We run driverless goods transport for factories, and our first customers are waiting. We need an enclosed, battery-driven cargo vehicle that finds its own way between halls and across yards.

1. Volume: 30 a year. The first four must be with users within nine months, and we expect to change details afterwards.
2. Load: 5000 kg, as eight pallets of 1200 × 800 mm, up to 1.5 m high, brought in two abreast from the rear by pallet truck. Every pallet can be lashed, with 10 kN at each point (EN 12640).
3. Our movable loading ramps set to 900 to 1000 mm high. Their lip reaches 400 mm over the vehicle's end.
4. A worker can take out single crates, 600 mm wide, from one side.
5. It drives forward, backward and sideways, and turns on the spot within a 7.5 m circle.
6. It reaches 5 km/h loaded, runs six hours on a charge and climbs our 8° ramps.
7. It passes gates 2.6 m wide and 3.3 m high, and parks in 7 m.
8. Hall floors bear 2 t under one wheel, with the load spread evenly. Yards are uneven by 50 mm from one corner of the vehicle to the others; all wheels must stay on the ground.
9. It works outdoors all year, to IP54.
10. It stops for people in every direction of travel (ISO 3691-4).
11. The battery or a wheel drive can be exchanged at the user's site with a forklift and hand tools.
12. Build cost: 190,000 euros at this volume, with no more than 25,000 euros of tooling.
13. The maker is a special-vehicle builder with machining, sheet-metal, welding, paint and assembly shops. Its suppliers cover castings, forgings, gears, heat treatment, plastics, rubber, wiring and circuit boards.

**Design reasoning**

## What eight pallets and an 8° ramp ask for

I estimate 5.9 t empty, so 10.9 t loaded. On 8° the weight pulls back with 10,900 × 9.81 × sin 8° = 14.9 kN. Rolling resistance at 2 % adds 2.1 kN, so the wheels must push with 17 kN.

The floor limit settles the number of wheels. Four would carry 2.7 t each, which is too much. Eight carry 1.36 t each on average, and the chosen solid tyre takes 1.9 t.

## Moving sideways without steering motors

Conventional steered axles can't move the vehicle sideways. Four single steered wheels can, but they break the floor limit, and each needs a steering motor strong enough to twist a loaded tyre.

I choose four swivelling modules with two driven wheels each. The tyre centres are 590 mm apart, and a speed difference between the wheels turns the module. At rated torque a pair gives 2.52 kN × 0.59 m = 1.49 kN m. Scrubbing both tyres takes about 0.7 kN m (0.7 × 13.4 kN × 0.146 m / 4 for each). This saves four steering drives, which the cost aim needs.

A slewing ring 510 mm across carries each module. Switches sense ±110° and solid stops meet at ±115°. Sideways travel needs 90°.

## Two drives between two tyres

Reducer and motor together are 340 mm long. Two of them in line with the wheels would need 680 mm, but the tyres' inner faces are only 444 mm apart. A spur stage therefore moves each motor 282 mm off the axle, one ahead and one behind, so that they pass each other.

A 4 kW motor gives 12.7 N m at 3000 rpm. A 20:1 planetary reducer and gears of 21, 30 and 60 teeth make 57:1. That gives 52.5 rpm and, at 92 % efficiency, 668 N m at the wheel. On a 265 mm radius, eight wheels push with 20 kN against the 17 kN needed. A pinion of 20 teeth would push with 21 kN, but reach only 5.0 km/h on the free tyre radius, with no margin for the tyre's squash under load. At the motor's rated torque the reducer gives at most 12.7 × 20 = 254 N m, and it is rated for 310.

The wheels turn on a fixed 42CrMo4 axle. At its 60 mm bearing seat the wheel load acts 100 mm further out, so the static stress is 13.4 kN × 100 mm / 21,200 mm³ = 63 MPa.

## Keeping eight tyres on a bad yard

With a rigid pair, one tyre would lift on a bump; its neighbour would take 2.7 t and the module would lose its steering. Each pair therefore rocks ±6.5° on a 50 mm pin, which allows 67 mm between the tyres.

Above the ring, a 25 mm pad slides on four 45 mm posts between 45 mm of bump and 15 mm of rebound. Sixteen springs of 172 N/mm sink 18 mm under 5 t. At rated traction each post bends at its socket with 5.04 kN × 856 mm / 4 = 1.08 kN m, or about 122 MPa.

## A frame of tube, with the box on top

Two 200 × 100 × 8 mm tubes in S355 form the spine. If the whole payload stood at midspan, it would bend them with 49 kN × 4.02 m / 4 = 49 kN m. Over two sections of about 225 cm³ that is 110 MPa from the payload alone.

A 5 mm deck lies on 17 cross bearers. A pallet-truck roller of 3 kN in the middle of a 750 mm bearer span gives about 119 MPa. Four brackets hold the rear sill where the ramp's lip lands.

A self-supporting body would save weight, but it would tie every change of the cargo room to the chassis. I make the box a separate weldment, held by sixteen M16 screws. The two are built and painted side by side, which helps the first delivery.

The first roof sheet starts on the middle of a bow. With the seam 25 mm further back, at the bow's edge, the sheet would have nothing under its front edge; it would sag under snow and could let meltwater onto the load.

## Processes for thirty vehicles

Press tools would use up the tooling money, so skins and doors are laser cut and folded, and the frames are sawn tube. Only the gear case and the rim are cast. At 240 of each a year, sand patterns for ductile iron pay off and suit the case's deep pear shape. They ask for 1.5° of draft on the case and 2° in the rim's dish, and for machined seats.

The drive gears are hobbed and case hardened in 16MnCr5. Axles, pins and posts are turned and ground. The post sockets are bored after welding, four in one set-up, because welding would pull finished bores out of line.

Motors, reducers, drives, slewing rings, bearings, tyres, dampers, hinges, locks and sensors are bought.

## Power, cables and stopping

A 96 V, 460 Ah pack holds 44 kWh. The loaded climb at 5 km/h takes 23.6 kW at the wheels and about 300 A from the pack, behind a 400 A fuse.

Seven cables enter each module on its swivel axis. Their free length of 1.1 m takes the turn as about 105° a metre, which avoids slip rings.

Two lidars on opposite corners and six radars watch all sides. At 1.46 m/s the vehicle needs 0.44 m to respond and 0.71 m to brake at 1.5 m/s², inside a field of 1.5 m. Stop buttons, bumpers and door switches are wired in two channels. Satellite positioning, lidar and an inertial unit are there for yards and halls; finding the way through both is to be tested.

## Assembly and work at the user's site

The frame is welded and painted while the modules are built on the bench. Each module is raised from below, and its posts are pushed up into their sockets. Their upper screws are reached through plugged holes in the deck. Switchgear and battery follow, then the box, doors, panels and sensors.

For service a module leaves the same way, with the frame on its four jacking feet. The battery slides out sideways on acetal strips through a bay doorway.

## Check against the brief

**Volume and first units:** no long-lead press tools are needed; the nine months aren't shown until a schedule has the suppliers' delivery times.

**Load room:** met. Eight pallets need 4.8 × 1.6 m, 1.5 m high. The room is about 5.4 m long and 1.88 m wide between the lashing eyes. The rear opening is 1940 × 1690 mm. There are sixteen lashing eyes; their 10 kN is to be tested. Carrying 5 t isn't shown: the spine's welds have to be worked out for fatigue.

**Ramps for loading:** met. The deck is 955 mm high empty and about 937 mm loaded, within 900 to 1000 mm. The tail bumper stands 245 mm behind the box, so 155 mm of lip reaches the sill and deck.

**Side access:** met, with 693 mm for 600 mm crates at the narrowest place, beside the latch lugs.

**Movement:** met. The turning circle is 6.7 m over the lidar guards, within 7.5 m.

**Speed:** to be confirmed by test. Rated motor speed gives 52.5 rpm × 60 × 2π × 0.265 m = 5.2 km/h on the free tyre radius. The tyre's squash may take 12 mm off that radius before the speed falls to 5 km/h.

**Six hours:** to be tested. Level driving takes about 3 kW at the wheels and, with losses and electronics, an estimated 4.3 kW, or 26 kWh. The converters stop at 10 % charge, which leaves 14 kWh for ramps and stops.

**8° ramps:** traction is met. A sharp foot or crest is missed. Loaded, the belly is 123 mm up, and a sharp 8° crest needs 2010 × tan 4° = 141 mm. The nose is 127 mm up where the ramp has already risen 148 mm. Belly, skirts and nose must rise by more than 148 − 127 = 21 mm, at the expense of height in the bay; how much more the squash of the tyres and the dip of the springs ask for has to be worked out. Until then these ramps need eased transitions.

**Gates and parking:** met, at 2.36 m wide and 6.31 m long over the lidar guards, and 2.95 m high over the aerial, against 2.6, 7 and 3.3 m.

**Floor load:** 1.36 t average by estimate; to be confirmed by weighing each wheel.

**Uneven yard:** to be tested. One corner 50 mm high moves each suspension by 12.5 mm. Empty, only 15 mm of rebound is there. Uneven corner weights may use up the rest and have to be worked out.

**IP54:** to be tested. Bay and cowls are drained rather than sealed, so the equipment in them is IP65 or better. The pack has a heater for winter; the bay's heat in summer has to be worked out.

**Stopping for people:** to be tested and assessed to ISO 3691-4. The vehicle runs at up to 1.46 m/s and needs 0.44 + 0.71 = 1.15 m to stop, inside the field of 1.5 m. Sideways it keeps to 0.5 m/s and needs 0.23 m of a 0.7 m field.

**Exchange on site:** to be tested with a forklift, above all lifting the frame high enough to roll a module out. Lift height and stands must be worked out first.

**Cost:** not costed. Parts and patterns must be priced against 190,000 and 25,000 euros. Differential steering, sawn tube, folded sheet and only two cast pieces serve it.

Some weak spots stay open. Hard traction presses the guide bushes sideways, so the suspension may stick; their friction has to be worked out against the springs. The cable loops need a life test. The lidar guards are the widest points and take the first knock; 19 mm beyond the bumpers, they need switching edges of their own.

The model that follows still has the low underside. I hold back its release for that, because it grounds the vehicle on the buyer's ramps.

design.py (build123d, millimetres) builds the pieces and their assembly, and ends with product, the parts list, where each made piece names the folder of its shop programs. Its other words: bodies: what moves as one, the first standing still; joins: how the copies of a body hold; joints: a tree, each at 0 in the pose drawn; stops: copies that meet at the end of a range; couples: gears, screws, belts and cables; rolls: how it runs on the floor; springs: their two ends; cables: drawn only; order: each copy with the way it comes from, and how far; show: about six seconds of the product at work; along: threaded on before the wire is fixed; carries: the load of its use; yearly: how many are made in a year; spec: the ratings, loads, sizes and flows of such a product; drives: what moves each axis; tools: tool points with their payload; tolerances: datums, sizes and fits that matter, by piece. Part 1 of 6:

FILE: design.py
"""Enclosed 5 t outdoor carrier on four differential steering modules. The nose points to -x; the left side is -y."""
import math

from build123d import *


def polar(radius, angle, x=0):
    return x + radius * math.cos(math.radians(angle)), radius * math.sin(math.radians(angle))


def circle_of(diameter, count, first=0):
    return [polar(diameter / 2, first + 360 * k / count) for k in range(count)]


def grid(xs, ys):
    return [(x, y) for x in xs for y in ys]


def both(size):
    return -size, size


def corners(x, y):
    return grid(both(x), both(y))


# ---------------------------------------------------------------- Fits and threads
PITCH = {3: 0.5, 4: 0.7, 5: 0.8, 6: 1, 8: 1.25, 10: 1.5, 12: 1.75, 16: 2}
CLEAR = {3: 3.4, 4: 4.5, 5: 5.5, 6: 6.6, 8: 9, 10: 11, 12: 13.5, 16: 17.5}
CAP_HEAD = {4: 7, 5: 8.5, 6: 10, 8: 13, 10: 16, 12: 18, 16: 24}  # ISO 4762
BUTTON_HEAD = {3: 5.7, 4: 7.6, 5: 9.5, 6: 10.5}  # ISO 7380
SUNK_HEAD = {5: 11.2}  # ISO 10642
HEX_HEAD = {12: (18, 7.5)}  # ISO 4017: across flats, height
COUNTERBORE = {6: (11, 6.5), 16: (26, 17)}
SLIP, PLATED, EASY, LIGHT, SNUG, TIGHT, SHRUNK = 0.05, 0.15, 0.25, 0.01, 0.025, 0.04, 0.08  # play and interference; PLATED leaves room for hard chrome
SLIDING, GREASED = 0.02, 0.1  # play of a g6 seat, and of a greased bush before it is pressed in
LEAD, FACED = 0.8, 2  # lead-in chamfer; depth of a spot face in rolled plate
SMALL_TAP, COVER_TAP = 14, 18  # depths of blind tapped holes

# ---------------------------------------------------------------- Running gear
MODULE_X, MODULE_Y = 2010, 620  # swivel axes
TYRE_D, TYRE_W, TYRE_BORE, BEAD_SQUEEZE = 530, 146, 223, 0.5  # solid tyre 6.00-9
RIM_D, RIM_W, FLANGE_D, FLANGE_T = 227.8, 101.6, 267.4, 8  # its rim 4.00E-9: seat, width between the flanges, flange
SIDE_RING_SCREWS, SIDE_RING_TAP = circle_of(195, 10), 17  # M10
LUGS, LUG_GAP, LUG_DEPTH = 22, 16, 34
AXLE_Z = TYRE_D / 2
HUB_COVER_D, HUB_COVER_T = 245, 3
WHEEL_PCD, WHEEL_BOLTS = 125, 5
HUB_COVER_SCREWS = circle_of(WHEEL_PCD, WHEEL_BOLTS, 10)
WHEEL_SCREWS = circle_of(WHEEL_PCD, WHEEL_BOLTS, 10 + 180 / WHEEL_BOLTS)  # M16

# Places along the axle, from the middle of the module
CASE_AT, GEAR_AT, HUB_AT, TYRE_AT, CAP_AT = 130, 164, 195, 222, 340
CASE_WALL, CASE_DEPTH, COVER_T, HUB_L, CAP_T = 20, 72, 12, 131, 28
COVER_AT, HUB_END, RIM_AT = CASE_AT + CASE_DEPTH, HUB_AT + HUB_L, TYRE_AT + (TYRE_W - RIM_W) / 2 - FLANGE_T

# Spur stage, 2.86 : 1 behind a planetary reducer of 20 : 1
GEAR_MODULE, WHEEL_TEETH, IDLER_TEETH, PINION_TEETH, BACKLASH = 4, 60, 30, 21, 0.15
GEAR_W, PINION_W, REDUCER_RATIO = 34, 40, 20
IDLER_X = GEAR_MODULE * (WHEEL_TEETH + IDLER_TEETH) / 2
MOTOR_X = IDLER_X + GEAR_MODULE * (IDLER_TEETH + PINION_TEETH) / 2
GEAR_SCREWS, GEAR_RECESS = circle_of(WHEEL_PCD, 6), (208, 14)
CASE_R, CASE_NOSE_R, CASE_RIM = 145, 96, 17
CASE_FLOOR, CASE_DRAFT, SPOT_FACE = 22, 1.5, {8: 15, 12: 20}
COLLAR_SEAT, IDLER_FLOAT = 48, 0.5
COVER_SCREWS = [*(polar(CASE_R - CASE_RIM / 2, a) for a in (100, 153, 207, 260)), *(polar(CASE_NOSE_R - CASE_RIM / 2, a, MOTOR_X) for a in both(50)), *grid([140], both(113.5))]
COVER_DOWELS, DOWEL_D, DOWEL_L = [(CASE_RIM / 2 - CASE_R, 0), (MOTOR_X + CASE_NOSE_R - CASE_RIM / 2, 0)], 8, 20
AXLE_SEAT, IDLER_SEAT, HUB_D, NIPPLE_AT = 75, 30, 160, (MOTOR_X - 5, -55)
INNER_BEARING, OUTER_BEARING, IDLER_BEARING = (60, 95, 23), (50, 80, 20), (35, 72, 27)  # 32012, 32010, 3207
CONE_SHOULDER, CONE_CORNER = 72, 1.5  # the 32012 asks for an abutment of 69 at least
NEEDLE_CUP, JOURNAL_L = (45, 52, 12), 12  # BK4512 in the cover bears the pinion's outer end; its tight seat sizes and holds it
BORE_ZONE, DOWEL_ZONE = 0.07, 0.06  # position tolerances that keep the needle cup in line with the reducer
SEAL_D, SPACER_T = 190, 4  # radial seal 160 x 190 x 12
NUT_THREAD, NUT_PITCH, NUT_D, NUT_T = 45, 1.5, 65, 10  # lock nut KM9
TAB_WASHER, TABS, TAB_W, KEYED_WASHER = (56, 69, 1.25), 13, 5.5, (62, 4)  # tab washer MB9: root, tips, thickness; the washer between it and the cone
AXLE_SLOT_W, AXLE_SLOT_FLOOR, TONGUE = 6, 19, (5.8, 20)  # slot for the MB9; width of both washers' tongues, and their distance from the axis
REDUCER_L, REDUCER_PILOT, REDUCER_SHAFT, REDUCER_SHOULDER = 155, 110, 32, 30
KEY_W, KEYWAY_TO = 10, 19.3  # DIN 6885
PINION_GRIP, PINION_RECESS, SHAFT_WASHER, SHAFT_TAP = 38, 38, (37, 5), 28  # a screw in the shaft's centre hole, DIN 332 DS M12, draws the pinion to the shoulder
REDUCER_SCREWS = circle_of(130, 4, 45)
MOTOR_SQUARE, MOTOR_PILOT, MOTOR_SHAFT, MOTOR_FLANGE, MOTOR_L = 180, 114.3, 35, 16, 185
MOTOR_SCREWS = circle_of(200, 4, 45)
MOTOR_PLUGS, PLUG_TOP = ((-25, -110, 30), (30, -160, 20)), 125  # across, along, diameter: power with brake, encoder
MOTOR_TORQUE, MOTOR_RPM, EFFICIENCY, PEAK = 12.7, 3000, 0.92, 2.2  # the drives limit the peak to the reducer's acceleration torque

# Rocker
PLATE_T, EDGE_STOCK = 25, 2
ROCKER_Z, ROCKER_RANGE, PIN_D, PIN_BUSH_D, BUSH_FLANGE, PIN_BUSH_L = 385, 6.5, 50, 65, 4.8, 35
PIN_SEAL, GREASE_GROOVE, GREASE_WAY, CROSS_HOLE, NIPPLE_TAP = (58, 4), (53, 4), 5, 3.4, 12
CHEEK_X, CHEEK_SCREW_Z, CHEEK_LOW, CHEEK_HIGH = 65, range(-60, 61, 40), -85, 85
CHEEK_SCREWS = grid(both(CHEEK_X), CHEEK_SCREW_Z)
FORK_X, FORK_TOP_W, FORK_LAND = 95, 220, (-100, -50)  # between these heights a fork's edge lies flat on a gear case at the end of the range
FORK_TOES = [(CASE_AT / math.cos(math.radians(ROCKER_RANGE)) + z * math.tan(math.radians(ROCKER_RANGE)), z) for z in FORK_LAND]
WEB, WEB_Y, WEB_WINDOW_Z = (2 * FORK_X - PLATE_T, 125, 12), 88, 497  # two webs weld forks and carrier into one yoke
THRUST_WASHER, SHIM_T, END_PLAY, BUSH_SEAT_D = (70, 4), 0.5, 0.2, 84  # LS 5070; its shim is chosen to give the play on each side
CHEEK_DOWEL_Z, LONG_DOWEL_L, DOWEL_SUNK = both(40), 45, 20  # they keep the two bushes in line
CHEEK_DOWELS = grid(both(CHEEK_X), CHEEK_DOWEL_Z)
KEEPER, KEEPER_T, KEEPER_SLOT, KEEPER_DIP, KEEPER_SCREWS = (100, 40), 5, 6, 8, grid(both(35), [40])
FIXTURE_D, CHEEK_FIXTURE, FORK_FIXTURE = 6.6, grid(both(80), (-170, -60)), grid(both(60), (-50, 110))  # hold the plates on the mill, and later take cable ties
PIN_L, BUSH_FACE = 2 * FORK_X + PLATE_T + 15, CHEEK_X + PLATE_T / 2 - FACED + BUSH_FLANGE
THRUST_SEAT_X = BUSH_FACE + END_PLAY + THRUST_WASHER[1] + SHIM_T
THRUST_RECESS = THRUST_WASHER[0] + EASY, THRUST_SEAT_X - FORK_X + PLATE_T / 2
GROOVE_AT = (BUSH_FLANGE + PIN_BUSH_L) / 2
GREASE_AT = [FORK_X + PLATE_T / 2 + x for x in both(BUSH_FACE - GROOVE_AT)]  # along the pin

# Swivel
CARRIER_Z, CARRIER_R, CARRIER_BORE, PILOT_DEPTH = 560, 215, 150, 2  # the tilted tyres pass under the carrier's rim
RING_MODULE, RING_TEETH, FEEDBACK_TEETH = 5, 100, 20
RING_BORE, RING_RACE, RING_BOSS, RING_H, RING_INNER_H, RING_STEP = 330, 410, 484, 60, 46, 12
RING_BOLTS, SEAT_W = 12, 44
INNER_BOLTS, OUTER_BOLTS = circle_of(370, RING_BOLTS, 180 / RING_BOLTS), circle_of(452, RING_BOLTS, 180 / RING_BOLTS)
CARRIER_FIXTURE, PAD_FIXTURE = circle_of(270, 4), corners(340, 60)
RING_Z = CARRIER_Z + PLATE_T - PILOT_DEPTH
ORBIT = RING_MODULE * (RING_TEETH + FEEDBACK_TEETH) / 2  # radius of pinion, switches and stops
SWIVEL_RANGE, SWIVEL_STOP, BOSS_D, BOSS_L = 110, 115, 40, 40
BOSS_ANGLE = 180 - SWIVEL_STOP - 2 * math.degrees(math.asin(BOSS_D / 2 / ORBIT))
SWITCH_ANGLE, SWITCH, SWITCH_SCREWS = 180 - SWIVEL_RANGE, (56, 26, 12), grid([24], both(7))
ENCODER_D, ENCODER_L, ENCODER_PILOT, ENCODER_SHAFT, ENCODER_PLATE_T = 58, 60, 36, 10, 4
ENCODER_SCREWS, ENCODER_PLATE_SCREWS = circle_of(48, 3), grid([0], both(44))
FEEDBACK_W, FEEDBACK_HUB, FEEDBACK_AT, ENCODER_END = 20, (36, 12), 11, 30

# Suspension: each post, sleeve and socket bears the moment of 3 kN of traction at the ground
PAD, PAD_BORE, POST_SPOTS = (760, 620), 200, corners(320, 250)
PAD_Z = RING_Z + RING_H - PILOT_DEPTH
BUMP, REBOUND, BUMP_BUFFER, REBOUND_BUFFER = 45, 15, 15, 6  # free travel; heights of the rubber buffers beyond it
POST_D, GUIDE_L, GUIDE_D, GUIDE_SET, END_WASHER = 45, 190, 64, 1, (64, 8)  # GUIDE_SET: how far a sleeve can be set to its post
SLEEVE_DROP, WIPER = 35, (53, 5)  # how far a sleeve hangs below the pad
BUSH, SLEEVE_FLANGE, SLEEVE_SCREWS, SLEEVE_SEAT_D = (50, 20), (116, 18), circle_of(92, 4), 130
SOCKET_FLANGE, SOCKET_NECK, SOCKET_DEPTH, SOCKET_FLOOR = (120, 12), 36, 65, 10
SPRING_BEAM, SPRING_BEAM_T, SPRING_BEAM_R, SPRING_BEAM_TOP = (210, 165), 12, 26, 900
SPRING_FOOT_Z, SPRING_SEAT_Z, SLEEVE_Z = PAD_Z + PLATE_T - FACED + SLEEVE_FLANGE[1], SPRING_BEAM_TOP - SPRING_BEAM_T, PAD_Z - SLEEVE_DROP
SOCKET_Z, POST_Z = SLEEVE_Z + GUIDE_L + BUMP + BUMP_BUFFER, SLEEVE_Z - REBOUND - REBOUND_BUFFER
SPRING_WIRE, SPRING_D, SPRING_COILS, SPRING_FREE, SPRING_L = 16, 105, 5.5, 222, SPRING_SEAT_Z - SPRING_FOOT_Z  # 172 N/mm; 5 t press it 18 mm further
POST_L = SOCKET_Z + SOCKET_DEPTH - POST_Z
DAMPER_Y, DAMPER_L, DAMPER_BODY, DAMPER_HEAD, DAMPER_ROD = 130, SPRING_SEAT_Z - PAD_Z - PLATE_T, (48, 135), (36, 20), (14, 123)
DAMPER_SPOTS = list(zip(both(POST_SPOTS[-1][0]), both(DAMPER_Y)))


def cup_seat(bearing, tight=TIGHT):
    return bearing[1] - tight, bearing[2]


# Turned pieces, as (diameter, length) from z = 0 up: outside, then bore
# The load turns in the cups, so they are tight; the cones slide, and the lock nut sets them
HALF_AXLE = [(AXLE_SEAT + SHRUNK, CASE_WALL), (CONE_SHOULDER, HUB_AT - CASE_AT - CASE_WALL), (INNER_BEARING[0] - SLIDING, 27), (56, 82), (OUTER_BEARING[0] - SLIDING, 21), (42.5, 3), (NUT_THREAD, 16)]
AXLE = [*HALF_AXLE[::-1], (82, 2 * CASE_AT), *HALF_AXLE], []
AXLE_L = sum(length for _, length in AXLE[0])
HUB = [(HUB_D - SLIP, HUB_L)], [cup_seat(INNER_BEARING), (84, 62), (72, 26), cup_seat(OUTER_BEARING)]
WHEEL_GEAR = [(GEAR_MODULE * (WHEEL_TEETH + 2), GEAR_W)], [GEAR_RECESS, (90, HUB_AT - GEAR_AT - GEAR_RECESS[1]), (HUB_D, GEAR_AT + GEAR_W - HUB_AT)]
IDLER = [(GEAR_MODULE * (IDLER_TEETH + 2), GEAR_W)], [(64, GEAR_W - IDLER_BEARING[2]), cup_seat(IDLER_BEARING, SNUG)]
PINION = [(GEAR_MODULE * (PINION_TEETH + 2), PINION_W), (NEEDLE_CUP[0] - LIGHT, JOURNAL_L)], [(REDUCER_SHAFT, PINION_GRIP), (PINION_RECESS, PINION_W + JOURNAL_L - PINION_GRIP)]
IDLER_BEARING_AT = GEAR_AT + GEAR_W - IDLER_BEARING[2]
IDLER_COLLAR = [(44, 3), (72, GEAR_AT - IDLER_FLOAT - CASE_AT - CASE_WALL - 3), (44, IDLER_BEARING_AT - GEAR_AT + IDLER_FLOAT)]  # its wide step keeps the idler on its bearing
IDLER_PIN = [(IDLER_SEAT + TIGHT, CASE_WALL), *IDLER_COLLAR, (IDLER_BEARING[0] + LIGHT, IDLER_BEARING[2] - 0.5), (IDLER_SEAT - SLIP, 15.5)], []
CAP_PILOT, CAP_SPIGOT = 84, 10
RIM_L, RIM_WALL, RIM_FLOOR, RIM_DRAFT, RIM_SEAT = FLANGE_T + RIM_W, 12, HUB_END - RIM_AT - 8, 2, 166
RIM = [(FLANGE_D, FLANGE_T), (RIM_D, RIM_W)], [(HUB_D, HUB_END - RIM_AT), (CAP_PILOT, CAP_AT - HUB_END), (RIM_SEAT, RIM_L + RIM_AT - CAP_AT)]
HUB_CAP = [(CAP_PILOT - SLIP, CAP_SPIGOT), (HUB_D, CAP_T)], [(72, 22)]
ROCKER_PIN = [(PIN_D - PLATED, PIN_L)], []
ROCKER_BUSH = [(80, BUSH_FLANGE), (PIN_BUSH_D + SHRUNK, PIN_BUSH_L)], [PIN_SEAL, (PIN_D + GREASED, BUSH_FLANGE + PIN_BUSH_L - 2 * PIN_SEAL[1]), PIN_SEAL]
GUIDE_POST = [(POST_D - PLATED, POST_L)], []
GUIDE_BUSH = [(BUSH[0] + TIGHT, BUSH[1])], [(POST_D, BUSH[1])]
GUIDE_SLEEVE = ([(GUIDE_D - 2 * GUIDE_SET, SLEEVE_DROP + PLATE_T - FACED), SLEEVE_FLANGE, (GUIDE_D, SLEEVE_Z + GUIDE_L - SPRING_FOOT_Z)],
                [WIPER, BUSH, (POST_D + 2, GUIDE_L - 2 * (WIPER[1] + BUSH[1])), BUSH, WIPER])
POST_SOCKET = [(GUIDE_D, SPRING_BEAM_TOP - SOCKET_Z), SOCKET_FLANGE, (GUIDE_D, SOCKET_NECK)], [(POST_D, SOCKET_DEPTH)]
SOCKET_L = sum(length for _, length in POST_SOCKET[0])
STOP_BOSS = [(BOSS_D, BOSS_L)], []
FEEDBACK_PINION = [FEEDBACK_HUB, (RING_MODULE * (FEEDBACK_TEETH + 2), FEEDBACK_W)], [(ENCODER_SHAFT, FEEDBACK_W + FEEDBACK_HUB[1])]

# ---------------------------------------------------------------- Chassis
HALF_W, NOSE_X, BUMPER_X, FRAME_X, DECK_Z = 1100, 3075, 3135, 2790, 905
SKIRT_Z, TAIL_Z = 145, 225  # lower edges of skirts and nose, and of the tail
BEAM, RAIL, POST, BOW, STIFFENER = (200, 100, 8, 12), (100, 100, 5, 8), (50, 50, 3, 4), (50, 40, 3, 4), (40, 25, 2, 3)  # tube: width, depth, wall, corner
TUBE, SKIN, GAP = POST[0], 2, 3
HEAVY_POST, HEAVY_BOW = (*POST[:2], 5, 7), (*BOW[:2], 5, 7)  # where screws go into the wall
RAIL_Z, WHEEL_RAIL_Z, SILL_TOP, INNER_Y = DECK_Z - RAIL[0], DECK_Z - 2 * RAIL[0], SKIRT_Z + TUBE, HALF_W - RAIL[1]
BAY_X, DOOR_POST_X = 1330, 670  # end of the service bay; middle of its door posts
STRIP, STRIP_END, STRIP_Z = (84, 2), 2525, 855
BEAM_Y, OUTRIGGER_X, BELLY_T = 200, (0, DOOR_POST_X, BAY_X, MODULE_X), 4
# The deck lies on cross bearers, flush with the box's rear sill; its plates meet on bearers
DECK_GAP, DECK_HOLE, DECK_SEAL = 15, 40, (15, 2, 10)  # room for the box all round; hole over a post's screw; the lip seal's lap, thickness and drop
BEARER, BEARER_X, DECK_T, DECK_W = (45, 45, 2, 3), (*range(-2550, 2500, 335), FRAME_X), 5, 2 * (HALF_W - TUBE - DECK_GAP)
DECK_TOP = DECK_Z + BEARER[1] + DECK_T
LASHING_EYE, LASHING_Y, LASHING_X = (72, 40, 15), 975, BEARER_X[1::2]  # outside, hole, thickness; each stands along a bearer and takes 10 kN, EN 12640
DRAIN_D, BELLY_DRAINS, COWL_DRAINS = 14, grid((50, 320, 595, 990), (-970, 0, 970)), grid((*both(940), *both(320)), (-275, -25))  # a row in each trough of the bay
SILL_BRACKET, SILL_BRACKET_Y = (95, 110, 10), (*both(250), *both(700))  # they carry the loading sill
TOW_EYE, TOW_AT, TOW_TOP = (72, 32, 20), (38, 668), 860  # outside, hole, thickness; behind the nose doors and the tail cover
JACK_POST, JACK_X, JACK_Z, JACK_FOOT = (60, 60, 5, 7), 2736, 245, (64, 100, 10)  # under the end beams, one for each module
TIE_X, SPRING_BEAM_X = (DOOR_POST_X, *(MODULE_X + x for x in both(POST_SPOTS[-1][0]))), both(POST_SPOTS[-1][0])
OUTRIGGER_L = INNER_Y - BEAM_Y - BEAM[1] / 2
CABLE_Z, CABLE_WINDOW, ENTRY, ENTRY_SCREWS = 770, (130, 44), (184, 60, 15), grid(both(82), [0])
BUNDLE = ((-44, 15), (-24, 8), (-11, 5), (0, 6), (11, 5), (24, 8), (44, 15))  # place and diameter of each cable to a module
TWISTED = ((0, -12), (-11, -5), (9, -4), (0, 0), (9, 4), (-11, 5), (0, 12))  # the same cables as a round bundle on the swivel axis
LOOP, LOOP_Z, LOOP_R = (160, 240, -110), 740, 70  # their free loop over the pad: out, across and back
BAY_WALL_X, BAY_WALL_T = BAY_X - TUBE / 2, 5
BOX_BOLT_X, BOX_BOLT_Y = (-2720, -2150, -1590, -470, 470, 1590, 2150, 2720), HALF_W - 33  # M16, tightened to 100 N m, which their sleeves bear
BOLT_BOSS, RUNNER_BOSS, BOLT_SLEEVE = (40, 24, 16), (20, 16, 10), (24, 3)  # diameter, length and thread; diameter and wall
CLINCH_HOLE, SEAL_HOLE, HINGE_PAD, LIDAR_PAD = 6.4, 11, (110, 60, 8), (120, 160, 6)
SKIRT_Y, SKIRT_OPENING = 1079, ((345, SKIRT_Z), (345, 400), (275, 545))  # half the opening behind the trim
ARCH, TRIM = ((297, SKIRT_Z), (297, 395), (260, 453)), ((387, SKIRT_Z), (387, 395), (300, 590))
TRIM_SCREWS = [*grid((-220, -80, 80, 220), [570]), *grid(both(370), (165, 295))]
SIDE_RADAR = 2652, 550
POCKET, POCKET_DEPTH, POCKET_FRAME, POCKET_SCREWS = (110, 170), 70, (155, 215, 5), grid(both(68), (-98, 0, 98))
RADAR, RADAR_Z, RADAR_PLUG, RADAR_FORK, RADAR_FORK_SCREWS = (52, 104, 30), -14, 57, (40, 58), grid([0], both(12))
BAY_H = RAIL_Z - SILL_TOP
BAY_Z = SILL_TOP + BAY_H / 2
BAY_OPENING, BAY_PANEL_X = (BAY_X - DOOR_POST_X - 1.5 * TUBE, BAY_H), (BAY_X + DOOR_POST_X - TUBE / 2) / 2
BAY_PANEL_SCREWS = [s for s in grid((-274, 0, 274), (-287, 0, 287)) if s != (0, 0)]
SEAT_W_PANEL, SEAT_T, GASKET_T, GASKET_GAP = 36, 6, 2, 1.7  # frames behind screwed panels
BAY_HINGE_X, BAY_HINGE_Z, DOOR_DEPTH = DOOR_POST_X - TUBE / 2, both(243), 20
BUTT_HINGE, HATCH_HINGE, HINGE_AXIS, HINGE_SCREW, SMALL_SWING = 64, 48, 7, 18, 110
MULLION_SEAL, MULLION_IN = (20, 520, 8), DOOR_DEPTH + 6  # bay and nose doors shut 2 into a foam strip, which takes up coats and tolerances
LOCK, LOCK_X, BAY_LOCK_Z, LOCK_SPINDLE, LOCK_SCREWS = (36, 116, 7), 42, 448, 36, grid([0], (-44, 0))
CAM_T, LOCK_CAM, LATCH_CAM, SPINDLE_D, SPINDLE_FLAT = 4, (36, 20), (46, 32), 13, 7
CAM_RAMP, CAM_LAND, LOCK_RAMP, LATCH_LUG = 12, 8, 15, (25, 60)  # the lug's distance from the spindle, and its width
HATCH_AT, HATCH_WINDOW, HATCH_LID, HATCH_WELL, HATCH_HINGE_Z = (-396, 547), (346, 194), (278, 170), 45, both(60)
HATCH_SCREWS, CATCH_X, CATCH_SCREWS = grid((-130, 0, 130), both(77)), 192, grid((16, 30), [0])
BUTTON_AT, BUTTON_WINDOW, BUTTON_WELL, BUTTON_Z, PANEL_HOLE = (-88, 691), (70, 158), 30, (54, 19, -16, -51), 22.5

# Cowls: across, up from the floor, and outward from the end face
COWL_DEPTH, COWL_CORNER, COWL_BEND, SHOULDER_Z, HOOD_SLOPE, HOOD_R = NOSE_X - FRAME_X, 100, 6, 800, 30, 30
PLINTH_OUT, PLINTH_T, BUMPER_L, BUMPER_SCREWS = 7, 3, 1990, (-880, -440, 0, 440, 880)
NOSE_HINGE_Y, NOSE_DOOR_Z, NOSE_DOOR_H, NOSE_HINGE_Z, NOSE_RADAR = 652, 488, 543, both(206), (-178, 538)
COVER_AT_Y, NARROW_COVER, NARROW_Z = 838, (150, 416), 444
NARROW_SCREWS = [*grid(both(63), (-140, 0, 140)), *grid([0], both(196))]
HEADLAMP, HEADLAMP_BACK, HEADLAMP_AT, HEADLAMP_SCREWS = (250, 66, 7), 28, (825, 745), grid(both(90), [0])
SMALL_PLATE, TALL_PLATE, SMALL_SCREWS, TALL_SCREWS = (100, 100), (104, 202), corners(41, 41), grid(both(44), (-92, 0, 92))
CORNER_LAMP_Z, STOP_X, STOP_Z, TALL_PLATE_Z, SIDE_LAMP_Z = 538, 2866, 753, 703, 650
LIDAR_Z, LIDAR, LIDAR_OUT, GUARD_T, GUARD_FLANGE, GUARD_RIB = 701, (103, 56), 76, 15, (118, 28, 8), (24, 6)
GUARD_SCREWS, LIDAR_SCREWS = both(44), grid(both(30), [-32])
RIB_TIP, RIB_FLAT, GUARD_FILLET = -20, 8, 5.5
GUARD_SCREW_Z = GUARD_T + GUARD_FLANGE[1] / 2
LIDAR_LEADS = (4, 7), (-4.5, 5)  # height and diameter of its data cable and of its safety lead
LIDAR_PAD_SCREWS = grid(GUARD_SCREWS, both(LIDAR[1] / 2 + GUARD_SCREW_Z))
TAIL_COVER, TAIL_COVER_Z, TAIL_RADAR, CHARGER_AT = (1300, 440), 530, (0, 0), (-380, -40)
TAIL_SCREWS = [*grid((-635, -210, 210, 635), both(205)), *grid(both(635), [0])]
CHARGER, CHARGER_SCREWS, CHARGER_POLES, POLE_L = (300, 140, 20), corners(135, 55), grid(both(70), [0]), 25
PILOT_D, PILOTS = 12, grid([0], both(20))  # plugs of the pilot contact and of the two wake-up contacts, between the poles
HOOD_SLOT, HOOD_SLOT_AT, HOOD_FLANGE, COWL_BACK_X, STAY_Z = (260, 40), (525, 2820), 30, 2772, 760
BUMPER_LEAD, BUMPER_LEAD_IN, RADAR_LEAD, JUNCTION_AT, HORN_AT = 700, 70, (960, 520), (250, 520), (-420, 520)

# ---------------------------------------------------------------- Cargo box
BOX_FRONT, BOX_REAR, BOX_TOP, FRONT_TOP = -2915, 2890, 2715, 2725
POST_X = (-2890, -2615, -1725, -1450, -600, -325, 600, 1525, 2865)
WALL_LOW, WALL_HIGH, WALL_T, WALL_FLANGE = DECK_Z + TUBE, BOX_TOP - BOW[1], 1.5, 20
WALL_H, MID_Z = WALL_HIGH - WALL_LOW, (WALL_LOW + WALL_HIGH) / 2
PANEL_H = (WALL_H - TUBE) / 2
PANEL_Z = MID_Z - (PANEL_H + TUBE) / 2, MID_Z + (PANEL_H + TUBE) / 2
CABINET_END = POST_X[1] - TUBE / 2
SIDE_DOOR, SIDE_DOOR_X, SIDE_HINGE_Z, SIDE_LATCH_Z = (800, 1300), (POST_X[3] + POST_X[4]) / 2, (505, 205, -522), (244, -357)
REAR_DOOR, REAR_HINGE_Z = (INNER_Y, WALL_H), (-600, 0, 600)
CARGO_DEPTH, STOP_DEPTH, STOP_T, STOP_W, DOOR_SEAL, LATCH_IN, CARGO_SWING = 30, 36, 5, 30, (16, 8), 102, 160
STRAP_OFF, STRAP_AXIS, STRAP_L, STRAP_SCREWS, BRACKET_SCREWS, LATCH_SCREWS = 18, 14, 120, (62, 102), both(36), grid([0], both(52))
BAR_X, BAR_RISE, BAR_D, BAR_END, BAR_BEARING_Z, BAR_HANDLE_Z = 380, 26, 22, WALL_H / 2 + 27, both(720), -560  # locking bars of the rear doors
BAR_CRANK, BAR_SCREWS, BAR_KEEPER_SCREWS = (12, 24), grid(both(24), (-760, -680, 0, 680, 760)), grid((-70, -48), [0])
STIFFENER_Z, STIFFENER_SHORT = both(450), 20
CENTRE_STOP, SILL_SEAL, SILL_LAP, BAR_KEEPER_W = (22, 26), (REAR_DOOR[0] - 1, 34, 3), 13, 24
SWITCH_IN, SWITCH_GAP, MAGNET_BRACKET_L = 19, 4, 90  # a door switch lies flush with its stop's edge, and its magnet beside it
FRONT_POST_Y, CENTRE_T = 75, DECK_T
FRONT_OPENING = HALF_W - TUBE - FRONT_POST_Y - TUBE / 2, PANEL_H
FRONT_PANEL_Y = FRONT_POST_Y + TUBE / 2 + FRONT_OPENING[0] / 2
FRONT_SCREWS, PULL_X, PULL_Z, PULL, PULL_CUP = corners(FRONT_OPENING[0] / 2 - 24, PANEL_H / 2 - 24), 308, -8, (84, 136, 6), (66, 114, 22)
FRONT_SEAT_T, PANEL_BOSS = 3, (16, STOP_DEPTH - SKIN)
SIGN_STUDS, SIGN_PINS, SIGN_GROMMET_Z, GROMMET_HOLE, PLUG_HOLE = grid((-FRONT_POST_Y, 25), (2500, 2610)), grid(both(FRONT_POST_Y), [2555]), 2408, 20, 25
ROUTER, ROUTER_AT, ROUTER_SCREWS = (76, 168, 60), (-2806, 2549), corners(22, 92)
RADIO, RADIO_AT, RADIO_SCREWS, WALL_GROMMET_AT = (108, 182, 70), (-2730, 2322), [*corners(62, 58), *grid(both(35), [99])], (-2733, 2125)
GNSS_AT, GNSS_TOP, MAST_BASE, MAST_SCREWS, ROOF_LEAD = (-2755, 925), 2846, (104, 104, 10), corners(40, 40), (0, 32)
WORK_LAMP_AT, WORK_LAMP_Z, LAMP_FOOT, LAMP_SCREWS, LAMP_LEAD = (-2820, 745), 2780, (84, 70, 8), grid([-10], both(18)), (26, 0)
WHIP_AT, WHIP_TOP, FRONT_ROOF_T, ROOF_SHEETS, ROOF_EDGE = (-2770, -575), 2953, 6, 4, 5
BULKHEAD_X, ROOF_FROM = POST_X[1] + TUBE / 2, POST_X[1]  # the first roof sheet starts on the middle of a bow
DECK_EDGES = BULKHEAD_X + SKIN + DECK_GAP, *BEARER_X[4:13:4], BOX_REAR - TUBE - DECK_GAP  # from the bulkhead to the rear sill
ROOF_L = (BOX_REAR - ROOF_EDGE - ROOF_FROM) / ROOF_SHEETS
MAST_THREAD, MAST_PITCH = 15.875, 25.4 / 11  # 5/8-11 antenna stud
MAST = [(12, 28), (9.4, 3), (22, 58), (12.5, 4), (MAST_THREAD, 12)], []
MAST_L = sum(length for _, length in MAST[0])
BULKHEAD_POST_Y, SWITCH_LEAD = (160, 890), (1000, 2620)
HEADBOARD_Y = (*BULKHEAD_POST_Y, sum(BULKHEAD_POST_Y) / 2)  # three posts a side bear 0.4 of the payload, EN 12642
CABINET_FLOOR, CABINET_FLOOR_Z = (CABINET_END - BOX_FRONT - TUBE, 2 * (HALF_W - TUBE)), WALL_LOW - 5
CABINET_ENTRY, CABINET_ENTRY_SCREWS = (64, 310, 15), grid([0], both(144))
TRUNKS = [(x, 22 * k - 110, d) for k, (x, d) in enumerate(((-11, 10), (11, 10), (0, 7), (-11, 7), *[(11, 10)] * 7))]  # place and diameter of each cable into the cabinet

# ---------------------------------------------------------------- Electrics
BATTERY, BATTERY_FOOT, BATTERY_X, RUNNER_X, RUNNER_SCREW_Y = (560, 1800, 380), 8, 320, both(200), both(925)
SLIDE_T, SLIDE_SUNK, SLIDE_SCREW_Y = 8, 1, (-1000, -500, 0, 500, 1000)  # the pack is drawn out by its eyes, on acetal strips
SLIDE_PLAY, SLIDE_SLOT_Y = 5, [y for y in SLIDE_SCREW_Y if y]  # a strip is fixed at its middle, and shrinks and grows in slots under snug screws with thread lock
SLIDE_RECESS, SLIDE_BOSS_W = (11, 4), 30  # width and depth of the slot for a screw's head; width of the slot round a boss and its weld
GEAR_PLATE, CONTROL_PLATE, MOUNT_T = (560, 1900), (770, 720), 5
CONTROL_AT, CONTROL_SCREWS = (-sum(BULKHEAD_POST_Y) / 2, PANEL_Z[0]), corners((BULKHEAD_POST_Y[1] - BULKHEAD_POST_Y[0]) / 2, 300)
DRIVE_AT = grid(both(140), [430])
BOARD, BOARD_T, BOARD_AT, BOARD_SCREWS, BOARD_LIFT, BOARD_PLUG_H = (150, 130), 1.6, (-200, -220), grid((-69, 0, 69), both(59)), 7, 12
BOARD_PLUGS = {"supply": (-50, -58), "stop loop": (-22, -58), "channel A": (22, -58), "channel B": (50, -58), "lamps": (-45, 58), "signals": (-20, 58), "outside": (22, 58)}


def row_of(count, pitch, d, x=0):
    return [(x, (k - (count - 1) / 2) * pitch, d) for k in range(count)]


# Bought boxes on a foot plate: size, and sockets (x, y, diameter) on the lid
DEVICES = {
    "Servo drive": ((150, 220, 70), [(0, 80, 28), (-45, 80, 18), (45, 80, 14), (45, 45, 14), (0, -80, 28), (-45, -80, 16), (45, -80, 16), (-45, -45, 14), (45, -45, 14)]),
    "Service disconnect": ((110, 130, 80), row_of(2, 90, 24)),
    "Main fuse": ((60, 170, 55), [*row_of(2, 130, 24), (-14, -20, 20), (-18, 30, 14), (18, 20, 12)]),
    "Contactor": ((80, 100, 75), [*row_of(2, 56, 24), (26, 0, 12)]),
    "Precharge unit": ((50, 130, 40), [*row_of(2, 90, 12), (0, 0, 12)]),
    "Distributor": ((150, 480, 90), [*row_of(8, 56, 26, 35), *row_of(6, 80, 24, -40), (0, 0, 12)]),
    "Converter 24 V": ((160, 240, 70), [*row_of(2, 180, 18), (50, 90, 18)]),
    "Converter 12 V": ((110, 160, 50), [*row_of(2, 110, 16), (35, 0, 12)]),
    "Bay node": ((120, 330, 50), [*row_of(9, 34, 16, -30), *row_of(9, 34, 16, 30)]),
    "Safety node": ((80, 200, 40), [*row_of(5, 38, 16, -20), *row_of(5, 38, 16, 20)]),
    "Insulation monitor": ((90, 110, 45), row_of(2, 60, 14)),
    "Inertial unit": ((60, 60, 30), [(0, 0, 14)]),
    "Junction box": ((130, 230, 45), [*row_of(7, 32, 16, -32), *row_of(7, 32, 16, 32)]),
    "Sounder": ((90, 90, 50), [(30, 30, 12)]),
    "Navigation computer": ((180, 260, 80), row_of(5, 45, 16, 60)),
    "Motion controller": ((130, 180, 50), row_of(4, 40, 16, 35)),
    "Safety controller": ((130, 200, 90), [*row_of(4, 45, 16, -35), *row_of(4, 45, 16, 35), *row_of(3, 45, 16)]),
    "Ethernet switch": ((70, 220, 45), row_of(7, 30, 16)),
    "Satellite receiver": ((100, 140, 45), row_of(4, 32, 14, 25)),
    "Charge socket": ((150, 80, 30), []),
    "Door switch": ((22, 50, 18), [(0, 0, 8)]),
    "Door magnet": ((22, 50, 18), []),
}
ON_GEAR_PLATE = [("Service disconnect", (170, -800)), ("Main fuse", (170, -560)), ("Contactor", (170, -340)), ("Contactor", (170, -140)), ("Contactor", (-150, -700)),
                 ("Contactor", (-150, -550)), ("Precharge unit", (40, -340)), ("Distributor", (100, 330)), ("Converter 24 V", (-100, 400)), ("Converter 12 V", (-150, 720)), ("Bay node", (-150, -280)), ("Inertial unit", (-60, 0)),
                 ("Contactor", (-30, -700)), ("Contactor", (-30, -550)), ("Safety node", (-150, 40)), ("Insulation monitor", (150, 740))]
ON_CONTROL_PLATE = [("Navigation computer", (-210, 170)), ("Ethernet switch", (30, 190)), ("Satellite receiver", (200, 230)), ("Motion controller", (30, -170)), ("Safety controller", (230, -150))]


def feet(name):
    """The screw holes of a bought box: four on the large ones, else two."""
    w, l, _ = DEVICES[name][0]
    return grid(both(w / 2 - 14) if w >= 150 and l > 100 else [0], both(l / 2 + 9))


# ================================================================ Features
BELOW, ABOVE = (Align.CENTER, Align.CENTER, Align.MAX), (Align.CENTER, Align.CENTER, Align.MIN)
FLIP = Rot(180, 0, 0)


def holes(spots, d, depth, plane=Plane.XY):
    """Round holes that go down from a plane."""
    with Locations(plane), Locations(*spots):
        Cylinder(d / 2, depth, align=BELOW, mode=Mode.SUBTRACT)


def counterbored(spots, thread, depth, plane):
    holes(spots, CLEAR[thread], depth, plane)
    holes(spots, *COUNTERBORE[thread], plane)


def circles(spots, d, mode=Mode.SUBTRACT):
    with Locations(*spots):
        Circle(d / 2, mode=mode)


def top(z):
    return Plane.XY.offset(z)


def underside(z=0):
    """Looks down, with x and y as from above for patterns that are symmetric about x."""
    return Plane((0, 0, z), (1, 0, 0), (0, 0, -1))


def step_line(steps, side, lead):
    """Points (r, z) along a row of steps, with each outer corner chamfered. side is 1 outside and -1 in a bore."""
    points, z = [], 0
    for k, (d, length) in enumerate(steps):
        before, after = (min(lead, side * (d - steps[j][0]) / 2) if 0 <= j < len(steps) else lead for j in (k - 1, k + 1))
        points += [(d / 2 - side * before, z), (d / 2, z + before)] if before > 0 else [(d / 2, z)]
        z += length
        points += [(d / 2, z - after), (d / 2 - side * after, z)] if after > 0 else [(d / 2, z)]
    return points


def half_section(points):
    with BuildSketch(Plane.XZ) as section:
        with BuildLine():
            Polyline(*points, close=True)
        make_face()
    return section.sketch


def turned(steps, lead=LEAD):
    """The half section of a turned piece."""
    outside, bore = steps
    length, deep = (sum(l for _, l in row) for row in steps)
    inside = step_line(bore, -1, lead) or [(0, 0)]
    if deep < length - 0.01:
        inside = inside[:-2] + [(bore[-1][0] / 2, deep), (0, deep)] if bore else inside
        inside.append((0, length))
    return half_section(step_line(outside, 1, lead) + inside[::-1])


def toothed(module, teeth):
    """Involute teeth of 20 degrees with the root fillet that a hob leaves; one tooth is on +x."""
    pitch, alpha, nose, deep = module * teeth / 2, math.radians(20), 0.2 * module, 1.05 * module
    base, tip = pitch * math.cos(alpha), pitch + module
    involute = lambda a: math.tan(a) - a
    half = lambda r: math.degrees((math.pi * module / 2 - BACKLASH) / 2 / pitch + involute(alpha) - involute(math.acos(base / r)))
    land = (math.pi * module / 2 + BACKLASH) / 2 - deep * math.tan(alpha) - nose / math.cos(alpha)
    root = []
    for u in (f * deep / math.tan(alpha) for f in (0, 0.12, 0.3, 0.6, 1)):
        x, y = u * (1 + nose / math.hypot(u, deep)), pitch - deep * (1 + nose / math.hypot(u, deep))
        root.append((math.hypot(x, y), 180 / teeth - math.degrees(math.atan2(x, y) - (u - land) / pitch)))
    flank = root + [(r, half(r)) for r in (root[-1][0] + (tip - root[-1][0]) * f for f in (0.15, 0.4, 0.7, 1))]
    (foot, wide), narrow = flank[0], flank[-1][1]
    with BuildSketch() as wheel:
        with BuildLine():
            for a in (360 * k / teeth for k in range(teeth)):
                for side in (-1, 1):
                    Spline(*[polar(r, a + side * turn) for r, turn in flank])
                ThreePointArc(polar(tip, a - narrow), polar(tip, a), polar(tip, a + narrow))
                ThreePointArc(polar(foot, a + wide), polar(foot, a + 180 / teeth), polar(foot, a + 360 / teeth - wide))
        make_face()
    return wheel.sketch


def pear(inset=0):
    """The gear case's outline round axle and pinion."""
    big, small, lean = CASE_R - inset, CASE_NOSE_R - inset, math.degrees(math.acos((CASE_R - CASE_NOSE_R) / MOTOR_X))
    with BuildSketch() as outline:
        with BuildLine():
            ThreePointArc(polar(big, lean), (-big, 0), polar(big, -lean))
            ThreePointArc(polar(small, lean, MOTOR_X), (MOTOR_X + small, 0), polar(small, -lean, MOTOR_X))
            for a in both(lean):
                Line(polar(big, a), polar(small, a, MOTOR_X))
        make_face()
    return outline.sketch


def block(size, z, radius=0, at=(0, 0), mode=Mode.ADD):
    """A block of (x, y, height) that stands on z, with round upright corners."""
    with BuildSketch() as base:
        with Locations(at):
            RectangleRounded(*size[:2], radius) if radius else Rectangle(*size[:2])
    extrude(Pos(0, 0, z) * base.sketch, size[2], dir=(0, 0, 1), mode=mode)


def discs(*steps, z=0, at=(0, 0), mode=Mode.ADD):
    """A stack of (diameter, height) from z up."""
    for d, height in steps:
        with Locations((*at, z)):
            Cylinder(d / 2, height, align=ABOVE, mode=mode)
        z += height


def hex_socket(d, z, depth):
    with BuildSketch() as key:
        RegularPolygon(d / 2, 6, major_radius=False)
    extrude(Pos(0, 0, z) * key.sketch, depth, dir=(0, 0, -1), mode=Mode.SUBTRACT)


# ================================================================ Standard parts
def make_cap_screw(d, length):
    with BuildPart() as screw:
        discs((d, length), (CAP_HEAD[d], d), z=-length)
        chamfer(screw.edges().sort_by(Axis.Z)[-1], d / 10)
        hex_socket(0.85 * d, d, 0.55 * d)
    return screw.part


def make_button_screw(d, length):
    rim, high = BUTTON_HEAD[d] / 2, 0.55 * d
    with BuildPart() as screw:
        with BuildSketch(Plane.XZ):
            with BuildLine():
                Polyline((0.4 * d, high), (0, high), (0, -length), (d / 2, -length), (d / 2, 0), (rim, 0), (rim, 0.08 * d))
                RadiusArc((0.4 * d, high), (rim, 0.08 * d), d)
            make_face()
        revolve(axis=Axis.Z)
        hex_socket(0.6 * d, high, 0.35 * d)
    return screw.part


def make_sunk_screw(d, length):
    with BuildPart() as screw:
        revolve(half_section([(0, 0), (0, -length), (d / 2, -length), (d / 2, (d - SUNK_HEAD[d]) / 2), (SUNK_HEAD[d] / 2, 0)]), Axis.Z)
        hex_socket(0.6 * d, 0, 0.4 * d)
    return screw.part


def make_hex_screw(d, length):
    across, high = HEX_HEAD[d]
    with BuildPart() as screw:
        with BuildSketch():
            RegularPolygon(across / 2, 6, major_radius=False)
        extrude(amount=high)
        discs((d, length), z=-length)
    return screw.part


def make_set_screw():
    with BuildPart() as screw:
        discs((5, 12), z=-12)
        hex_socket(2.5, 0, 3)
    return screw.part


def make_mast_nut():
    with BuildPart() as nut:
        with BuildSketch():
            RegularPolygon(9, 6, major_radius=False)
            Circle(6, mode=Mode.SUBTRACT)
        extrude(amount=10.8)
    return nut.part


def make_dowel(length):
    with BuildPart() as pin:
        revolve(turned(([(DOWEL_D, length)], [])), Axis.Z)
    return pin.part


# ================================================================ Wheel and drive
def make_tyre():
    r, w, flange, bore, bead = TYRE_D / 2, TYRE_W / 2, FLANGE_D / 2, TYRE_BORE / 2, RIM_W / 2 + BEAD_SQUEEZE
    with BuildPart() as tyre:
        with BuildSketch(Plane.XZ):
            with BuildLine():
                for s in (-1, 1):
                    Polyline((bore, 0), (bore, s * bead), (flange + 0.5, s * bead), (flange + 1.5, s * (w - 1)), (flange + 11, s * (w - 1)), (flange + 17, s * (w - 5)))
                    ThreePointArc((flange + 17, s * (w - 5)), (flange + 53, s * w), (r - 44, s * (w - 4)))
                    Polyline((r - 44, s * (w - 4)), (r - 41, s * (w - 2)), (r - 12, s * (w - 7)))
                    ThreePointArc((r - 12, s * (w - 7)), (r - 5, s * (w - 11)), (r - 2, s * (w - 19)))
                ThreePointArc((r - 2, 19 - w), (r, 0), (r - 2, w - 19))
            make_face()
        revolve(axis=Axis.Z)
        for z, first in ((14, 0), (-w - 14, 180 / LUGS)):
            with Locations((0, 0, z)), PolarLocations(r - LUG_DEPTH, LUGS, first):
                Box(2 * LUG_DEPTH, LUG_GAP, w, align=(Align.MIN, Align.CENTER, Align.MIN), mode=Mode.SUBTRACT)
    return tyre.part

def rim_dish(past=0):
    """The half section of the rim's cast dish, with its draft; past: how far it runs on beyond the mouth."""
    r, lean = RIM_D / 2 - RIM_WALL, math.tan(math.radians(RIM_DRAFT))
    with BuildSketch(Plane.XZ) as dish:
        with BuildLine():
            FilletPolyline((r + past * lean, -past), (r - RIM_FLOOR * lean, RIM_FLOOR), (0, RIM_FLOOR), radius=8)
            Polyline((0, RIM_FLOOR), (0, -past), (r + past * lean, -past))
        make_face()
    return dish.sketch


def make_rim():
    with BuildPart() as rim:
        revolve(turned(RIM), Axis.Z)
        revolve(rim_dish(), Axis.Z, mode=Mode.SUBTRACT)
        holes(WHEEL_SCREWS, CLEAR[16], CAP_AT - RIM_AT, top(CAP_AT - RIM_AT))
        holes(SIDE_RING_SCREWS, 10, SIDE_RING_TAP, top(RIM_L))
    return rim.part


def make_side_ring():
    """The rim's outer flange, screwed on once the tyre is pressed home"""
    with BuildPart() as ring:
        discs((FLANGE_D, FLANGE_T))
        holes([(0, 0)], RIM_SEAT, FLANGE_T, top(FLANGE_T))
        holes(SIDE_RING_SCREWS, CLEAR[10], FLANGE_T, top(FLANGE_T))
    return ring.part


def make_hub():
    with BuildPart() as hub:
        revolve(turned(HUB), Axis.Z)
        holes(WHEEL_SCREWS, 16, 36, top(HUB_L))
        holes(GEAR_SCREWS, 12, 28, underside())
    return hub.part


def make_hub_cap():
    with BuildPart() as cap:
        revolve(turned(HUB_CAP), Axis.Z)
        counterbored(WHEEL_SCREWS, 16, CAP_T, top(CAP_SPIGOT + CAP_T))
        holes(HUB_COVER_SCREWS, 4, SMALL_TAP, top(CAP_SPIGOT + CAP_T))
    return cap.part


def make_hub_cover():
    with BuildPart() as cover:
        discs((HUB_COVER_D, HUB_COVER_T))
        holes(HUB_COVER_SCREWS, CLEAR[4], HUB_COVER_T, top(HUB_COVER_T))
    return cover.part


def make_axle():
    """Each end has a slot on top, for the tongues of the two washers behind the nut."""
    with BuildPart() as axle:
        revolve(turned(AXLE), Axis.Z)
        with BuildSketch(Plane.XZ.offset(AXLE_SLOT_FLOOR)), Locations((0, 0), (0, AXLE_L)):
            SlotCenterToCenter(AXLE_L - 2 * HUB_END, AXLE_SLOT_W, rotation=90)
        extrude(amount=NUT_THREAD / 2, mode=Mode.SUBTRACT)
    return axle.part


def tongued_hole():
    with BuildSketch() as hole:
        Circle((NUT_THREAD + EASY) / 2)
        with Locations((0, -TONGUE[1])):
            Rectangle(TONGUE[0], TONGUE[1], align=(Align.CENTER, Align.MAX), mode=Mode.SUBTRACT)
    return hole.sketch


def make_keyed_washer():
    """Keeps the creep of the loose cone off tab washer and nut."""
    with BuildPart() as washer:
        discs(KEYED_WASHER)
        extrude(tongued_hole(), KEYED_WASHER[1], dir=(0, 0, 1), mode=Mode.SUBTRACT)
    return washer.part


def make_tab_washer():
    """The tab on +x is bent up into a slot of the nut."""
    root, tips, t = TAB_WASHER
    bend = NUT_D / 2 - t - 1
    with BuildPart() as washer:
        with BuildSketch():
            Circle(root / 2)
            with PolarLocations(0, TABS - 1, 360 / TABS, 360 - 360 / TABS):
                Rectangle(tips / 2, TAB_W, align=(Align.MIN, Align.CENTER))
            Rectangle(bend, TAB_W, align=(Align.MIN, Align.CENTER))
            add(tongued_hole(), mode=Mode.SUBTRACT)
        extrude(amount=t)
        block((t, TAB_W, tips / 2 - bend + t), 0, at=(bend + t / 2, 0))
    return washer.part


def make_lock_nut():
    with BuildPart() as nut:
        revolve(turned(([(58, 2), (NUT_D, NUT_T - 2)], [(NUT_THREAD, NUT_T)]), 0.5), Axis.Z)
        with PolarLocations(NUT_D / 2, 4):
            Box(5, 6, 3 * NUT_T, mode=Mode.SUBTRACT)
    return nut.part


def tapered_ring(bearing, outer):
    """Cone with its rollers, or cup. The cone's back face lies on z = 0."""
    bore, outside, width = bearing
    race = lambda z: outside / 2 - 3 - 0.2 * z
    points = [(race(5), 5), (outside / 2, 5), (outside / 2, width), (race(width), width)] if outer else [(bore / 2, CONE_CORNER), (bore / 2 + CONE_CORNER, 0), (race(2) - 2, 0), (race(2), 2), (race(width - 1), width - 1), (bore / 2, width - 1)]
    with BuildPart() as ring:
        revolve(half_section(points), Axis.Z)
    return ring.part


def make_inner_cone():
    return tapered_ring(INNER_BEARING, False)


def make_inner_cup():
    return tapered_ring(INNER_BEARING, True)


def make_outer_cone():
    return tapered_ring(OUTER_BEARING, False)


def make_outer_cup():
    return tapered_ring(OUTER_BEARING, True)


def make_idler_bearing_inner():
    bore, _, width = IDLER_BEARING
    with BuildPart() as ring:
        revolve(turned(([(48, 4), (59.9, width - 8), (48, 4)], [(bore, width)]), 0.5), Axis.Z)
    return ring.part


def make_idler_bearing_outer():
    _, outside, width = IDLER_BEARING
    with BuildPart() as ring:
        revolve(turned(([(outside, width)], [(52, 3.95), (60, width - 7.9), (52, 3.95)]), 0.5), Axis.Z)
    return ring.part


def make_hub_seal():
    lip, out = HUB_D / 2 - 0.3, SEAL_D / 2
    with BuildPart() as seal:
        revolve(half_section([(out, 0), (out, COVER_T), (lip + 2, COVER_T), (lip, COVER_T - 1), (lip + 2, 8), (lip, 3), (lip + 4, 1), (lip + 5, 8), (out - 3, 8), (out - 3, 0)]), Axis.Z)
    return seal.part


def make_wheel_gear():
    with BuildPart() as gear:
        revolve(turned(WHEEL_GEAR), Axis.Z)
        extrude(toothed(GEAR_MODULE, WHEEL_TEETH), GEAR_W, dir=(0, 0, 1), mode=Mode.INTERSECT)
        holes(GEAR_SCREWS, CLEAR[12], GEAR_W, top(GEAR_W))
    return gear.part


def make_idler():
    with BuildPart() as gear:
        revolve(turned(IDLER), Axis.Z)
        extrude(toothed(GEAR_MODULE, IDLER_TEETH), GEAR_W, dir=(0, 0, 1), mode=Mode.INTERSECT)
    return gear.part


def make_pinion():
    with BuildPart() as gear:
        revolve(turned(PINION), Axis.Z)
        extrude(Rot(0, 0, 180) * toothed(GEAR_MODULE, PINION_TEETH), PINION_W + JOURNAL_L, dir=(0, 0, 1), mode=Mode.INTERSECT)  # one tooth on -x, in the idler's gap
        block((KEYWAY_TO, KEY_W, PINION_W + JOURNAL_L), 0, at=(KEYWAY_TO / 2, 0), mode=Mode.SUBTRACT)
    return gear.part


def make_shaft_washer():
    with BuildPart() as washer:
        discs(SHAFT_WASHER)
        holes([(0, 0)], CLEAR[12], SHAFT_WASHER[1], top(SHAFT_WASHER[1]))
    return washer.part


def make_needle_cup():
    bore, outside, width = NEEDLE_CUP
    with BuildPart() as cup:
        revolve(turned(([(outside, width)], [(bore + SLIDING, width - 1.3)]), 0.5), Axis.Z)
    return cup.part


def make_idler_pin():
    with BuildPart() as pin:
        revolve(turned(IDLER_PIN), Axis.Z)
    return pin.part


def make_idler_spacer():
    with BuildPart() as spacer:
        discs((44, SPACER_T))
        holes([(0, 0)], IDLER_SEAT + 0.4, SPACER_T, top(SPACER_T))
    return spacer.part


def bored(spot, d, high, low=0):
    """A bore with its lead-in at the top."""
    with Locations((*spot, high)):
        Cylinder(d / 2, high - low, align=BELOW, mode=Mode.SUBTRACT)
        Cone(d / 2, d / 2 + LEAD, LEAD, align=BELOW, mode=Mode.SUBTRACT)


CASE_BORES = [((0, 0), AXLE_SEAT), ((IDLER_X, 0), IDLER_SEAT), ((MOTOR_X, 0), REDUCER_PILOT)]
COVER_BORES = [((0, 0), SEAL_D), ((IDLER_X, 0), IDLER_SEAT), ((MOTOR_X, 0), NEEDLE_CUP[1] - TIGHT)]
CASE_REDUCER_SCREWS = [(MOTOR_X + x, y) for x, y in REDUCER_SCREWS]


def case_casting(stock=0):
    """The gear case's body with its draft; stock lies on its rim and its back."""
    lean = math.tan(math.radians(CASE_DRAFT))
    with BuildPart() as casting:
        loft([Pos(0, 0, z) * pear((z - CASE_DEPTH) * lean) for z in (-stock, CASE_DEPTH + stock)])
        loft([Pos(0, 0, z) * pear(CASE_RIM + (CASE_DEPTH - z) * lean) for z in (CASE_FLOOR, CASE_DEPTH + stock)], mode=Mode.SUBTRACT)
        fillet(casting.edges().filter_by_position(Axis.Z, CASE_FLOOR - 0.1, CASE_FLOOR + 0.1), 3)
    return casting.part


def make_gear_case():
    with BuildPart() as case:
        add(case_casting())
        floor = top(CASE_FLOOR)
        holes([(IDLER_X, 0)], COLLAR_SEAT, CASE_FLOOR - CASE_WALL, floor)
        for spot, d in CASE_BORES:
            bored(spot, d, CASE_WALL if d == IDLER_SEAT else CASE_FLOOR)
        for pattern, thread in ((CHEEK_SCREWS, 12), (CASE_REDUCER_SCREWS, 8)):
            holes(pattern, CLEAR[thread], CASE_FLOOR, floor)
            holes(pattern, SPOT_FACE[thread], CASE_FLOOR - CASE_WALL, floor)
        holes(COVER_SCREWS, 6, COVER_TAP, top(CASE_DEPTH))
        holes(CHEEK_DOWELS, DOWEL_D + SLIP, CASE_FLOOR, floor)
        holes(COVER_DOWELS, DOWEL_D, DOWEL_L / 2, top(CASE_DEPTH))
    return case.part


def make_case_cover():
    with BuildPart() as cover:
        extrude(pear(), COVER_T, dir=(0, 0, 1))
        for spot, d in COVER_BORES:
            bored(spot, d, COVER_T)
        counterbored(COVER_SCREWS, 6, COVER_T, top(COVER_T))
        holes(COVER_DOWELS, DOWEL_D + SLIP, COVER_T, top(COVER_T))
        holes([NIPPLE_AT], 6, COVER_T, top(COVER_T))
    return cover.part


def make_grease_nipple():
    with BuildPart() as nipple:
        with BuildSketch():
            RegularPolygon(3.5, 6, major_radius=False)
        extrude(amount=3)
        discs((6, 6), (4.5, 6), (6.5, 4), z=-6)
        fillet(nipple.edges().sort_by(Axis.Z)[-1], 2)
    return nipple.part


def make_reducer_case():
    with BuildPart() as case:
        block((115, 115, 30), -30, 14)
        block((MOTOR_SQUARE, MOTOR_SQUARE, 32), -REDUCER_L, 22)
        discs((140, 28), (115, 65), z=32 - REDUCER_L)
        discs((REDUCER_PILOT - SLIP, 10))
        discs((MOTOR_PILOT + SLIP, 4), (60.1, 20), (70.1, 20.1), (60.1, 21), (90.1, 50), (40.1, 60), z=-REDUCER_L, mode=Mode.SUBTRACT)
        holes(REDUCER_SCREWS, 8, 20)
        holes(MOTOR_SCREWS, 12, 26, underside(-REDUCER_L))
    return case.part


def make_reducer_input():
    with BuildPart() as clamp:
        discs((60, 18.05), (70, 20), (60, 20.5), z=6 - REDUCER_L)
        discs((MOTOR_SHAFT, 50), z=6 - REDUCER_L, mode=Mode.SUBTRACT)
    return clamp.part


SHAFT_END = REDUCER_SHOULDER + PINION_GRIP - 0.5


def make_reducer_output():
    with BuildPart() as shaft:
        discs((90, 49.9), (40, REDUCER_SHOULDER + 39.95), (REDUCER_SHAFT - SLIDING, SHAFT_END - REDUCER_SHOULDER), z=-89.85)
        chamfer(shaft.edges().sort_by(Axis.Z)[-1], LEAD)
        block((KEYWAY_TO - 0.3, KEY_W - SLIP, PINION_W - 6), REDUCER_SHOULDER + 2, at=(KEYWAY_TO / 2 - 0.15, 0))
        holes([(0, 0)], 12, SHAFT_TAP, top(SHAFT_END))
    return shaft.part


def make_motor_stator():
    with BuildPart() as motor:
        block((MOTOR_SQUARE, MOTOR_SQUARE, MOTOR_FLANGE), -MOTOR_FLANGE, 22)
        with BuildSketch(top(-MOTOR_FLANGE)):
            Rectangle(MOTOR_SQUARE - 4, MOTOR_SQUARE - 4)
            with Locations(*circle_of(252, 4, 45)):
                RectangleRounded(68, 68, 12, mode=Mode.SUBTRACT)
            with Locations(*grid(both(MOTOR_SQUARE / 2 - 2), (-36, -18, 0, 18, 36))):
                Rectangle(12, 8, mode=Mode.SUBTRACT)
        extrude(amount=-120)
        discs((170, MOTOR_L - MOTOR_FLANGE - 120), z=-MOTOR_L)  # brake and encoder
        discs((MOTOR_PILOT, 3))
        for x, z, d in MOTOR_PLUGS:
            with Locations(Plane((x, -PLUG_TOP, z), z_dir=(0, -1, 0))):
                Cylinder(d / 2, 50, align=BELOW)
        discs((MOTOR_SHAFT + 0.1, 49.95), (100.1, 90.1), (MOTOR_SHAFT + 0.1, 40), z=-170, mode=Mode.SUBTRACT)
        holes(MOTOR_SCREWS, CLEAR[12], MOTOR_FLANGE)
    return motor.part


def make_motor_rotor():
    with BuildPart() as rotor:
        discs((MOTOR_SHAFT, 48), (100, 90), (MOTOR_SHAFT, 84), z=-168)
    return rotor.part
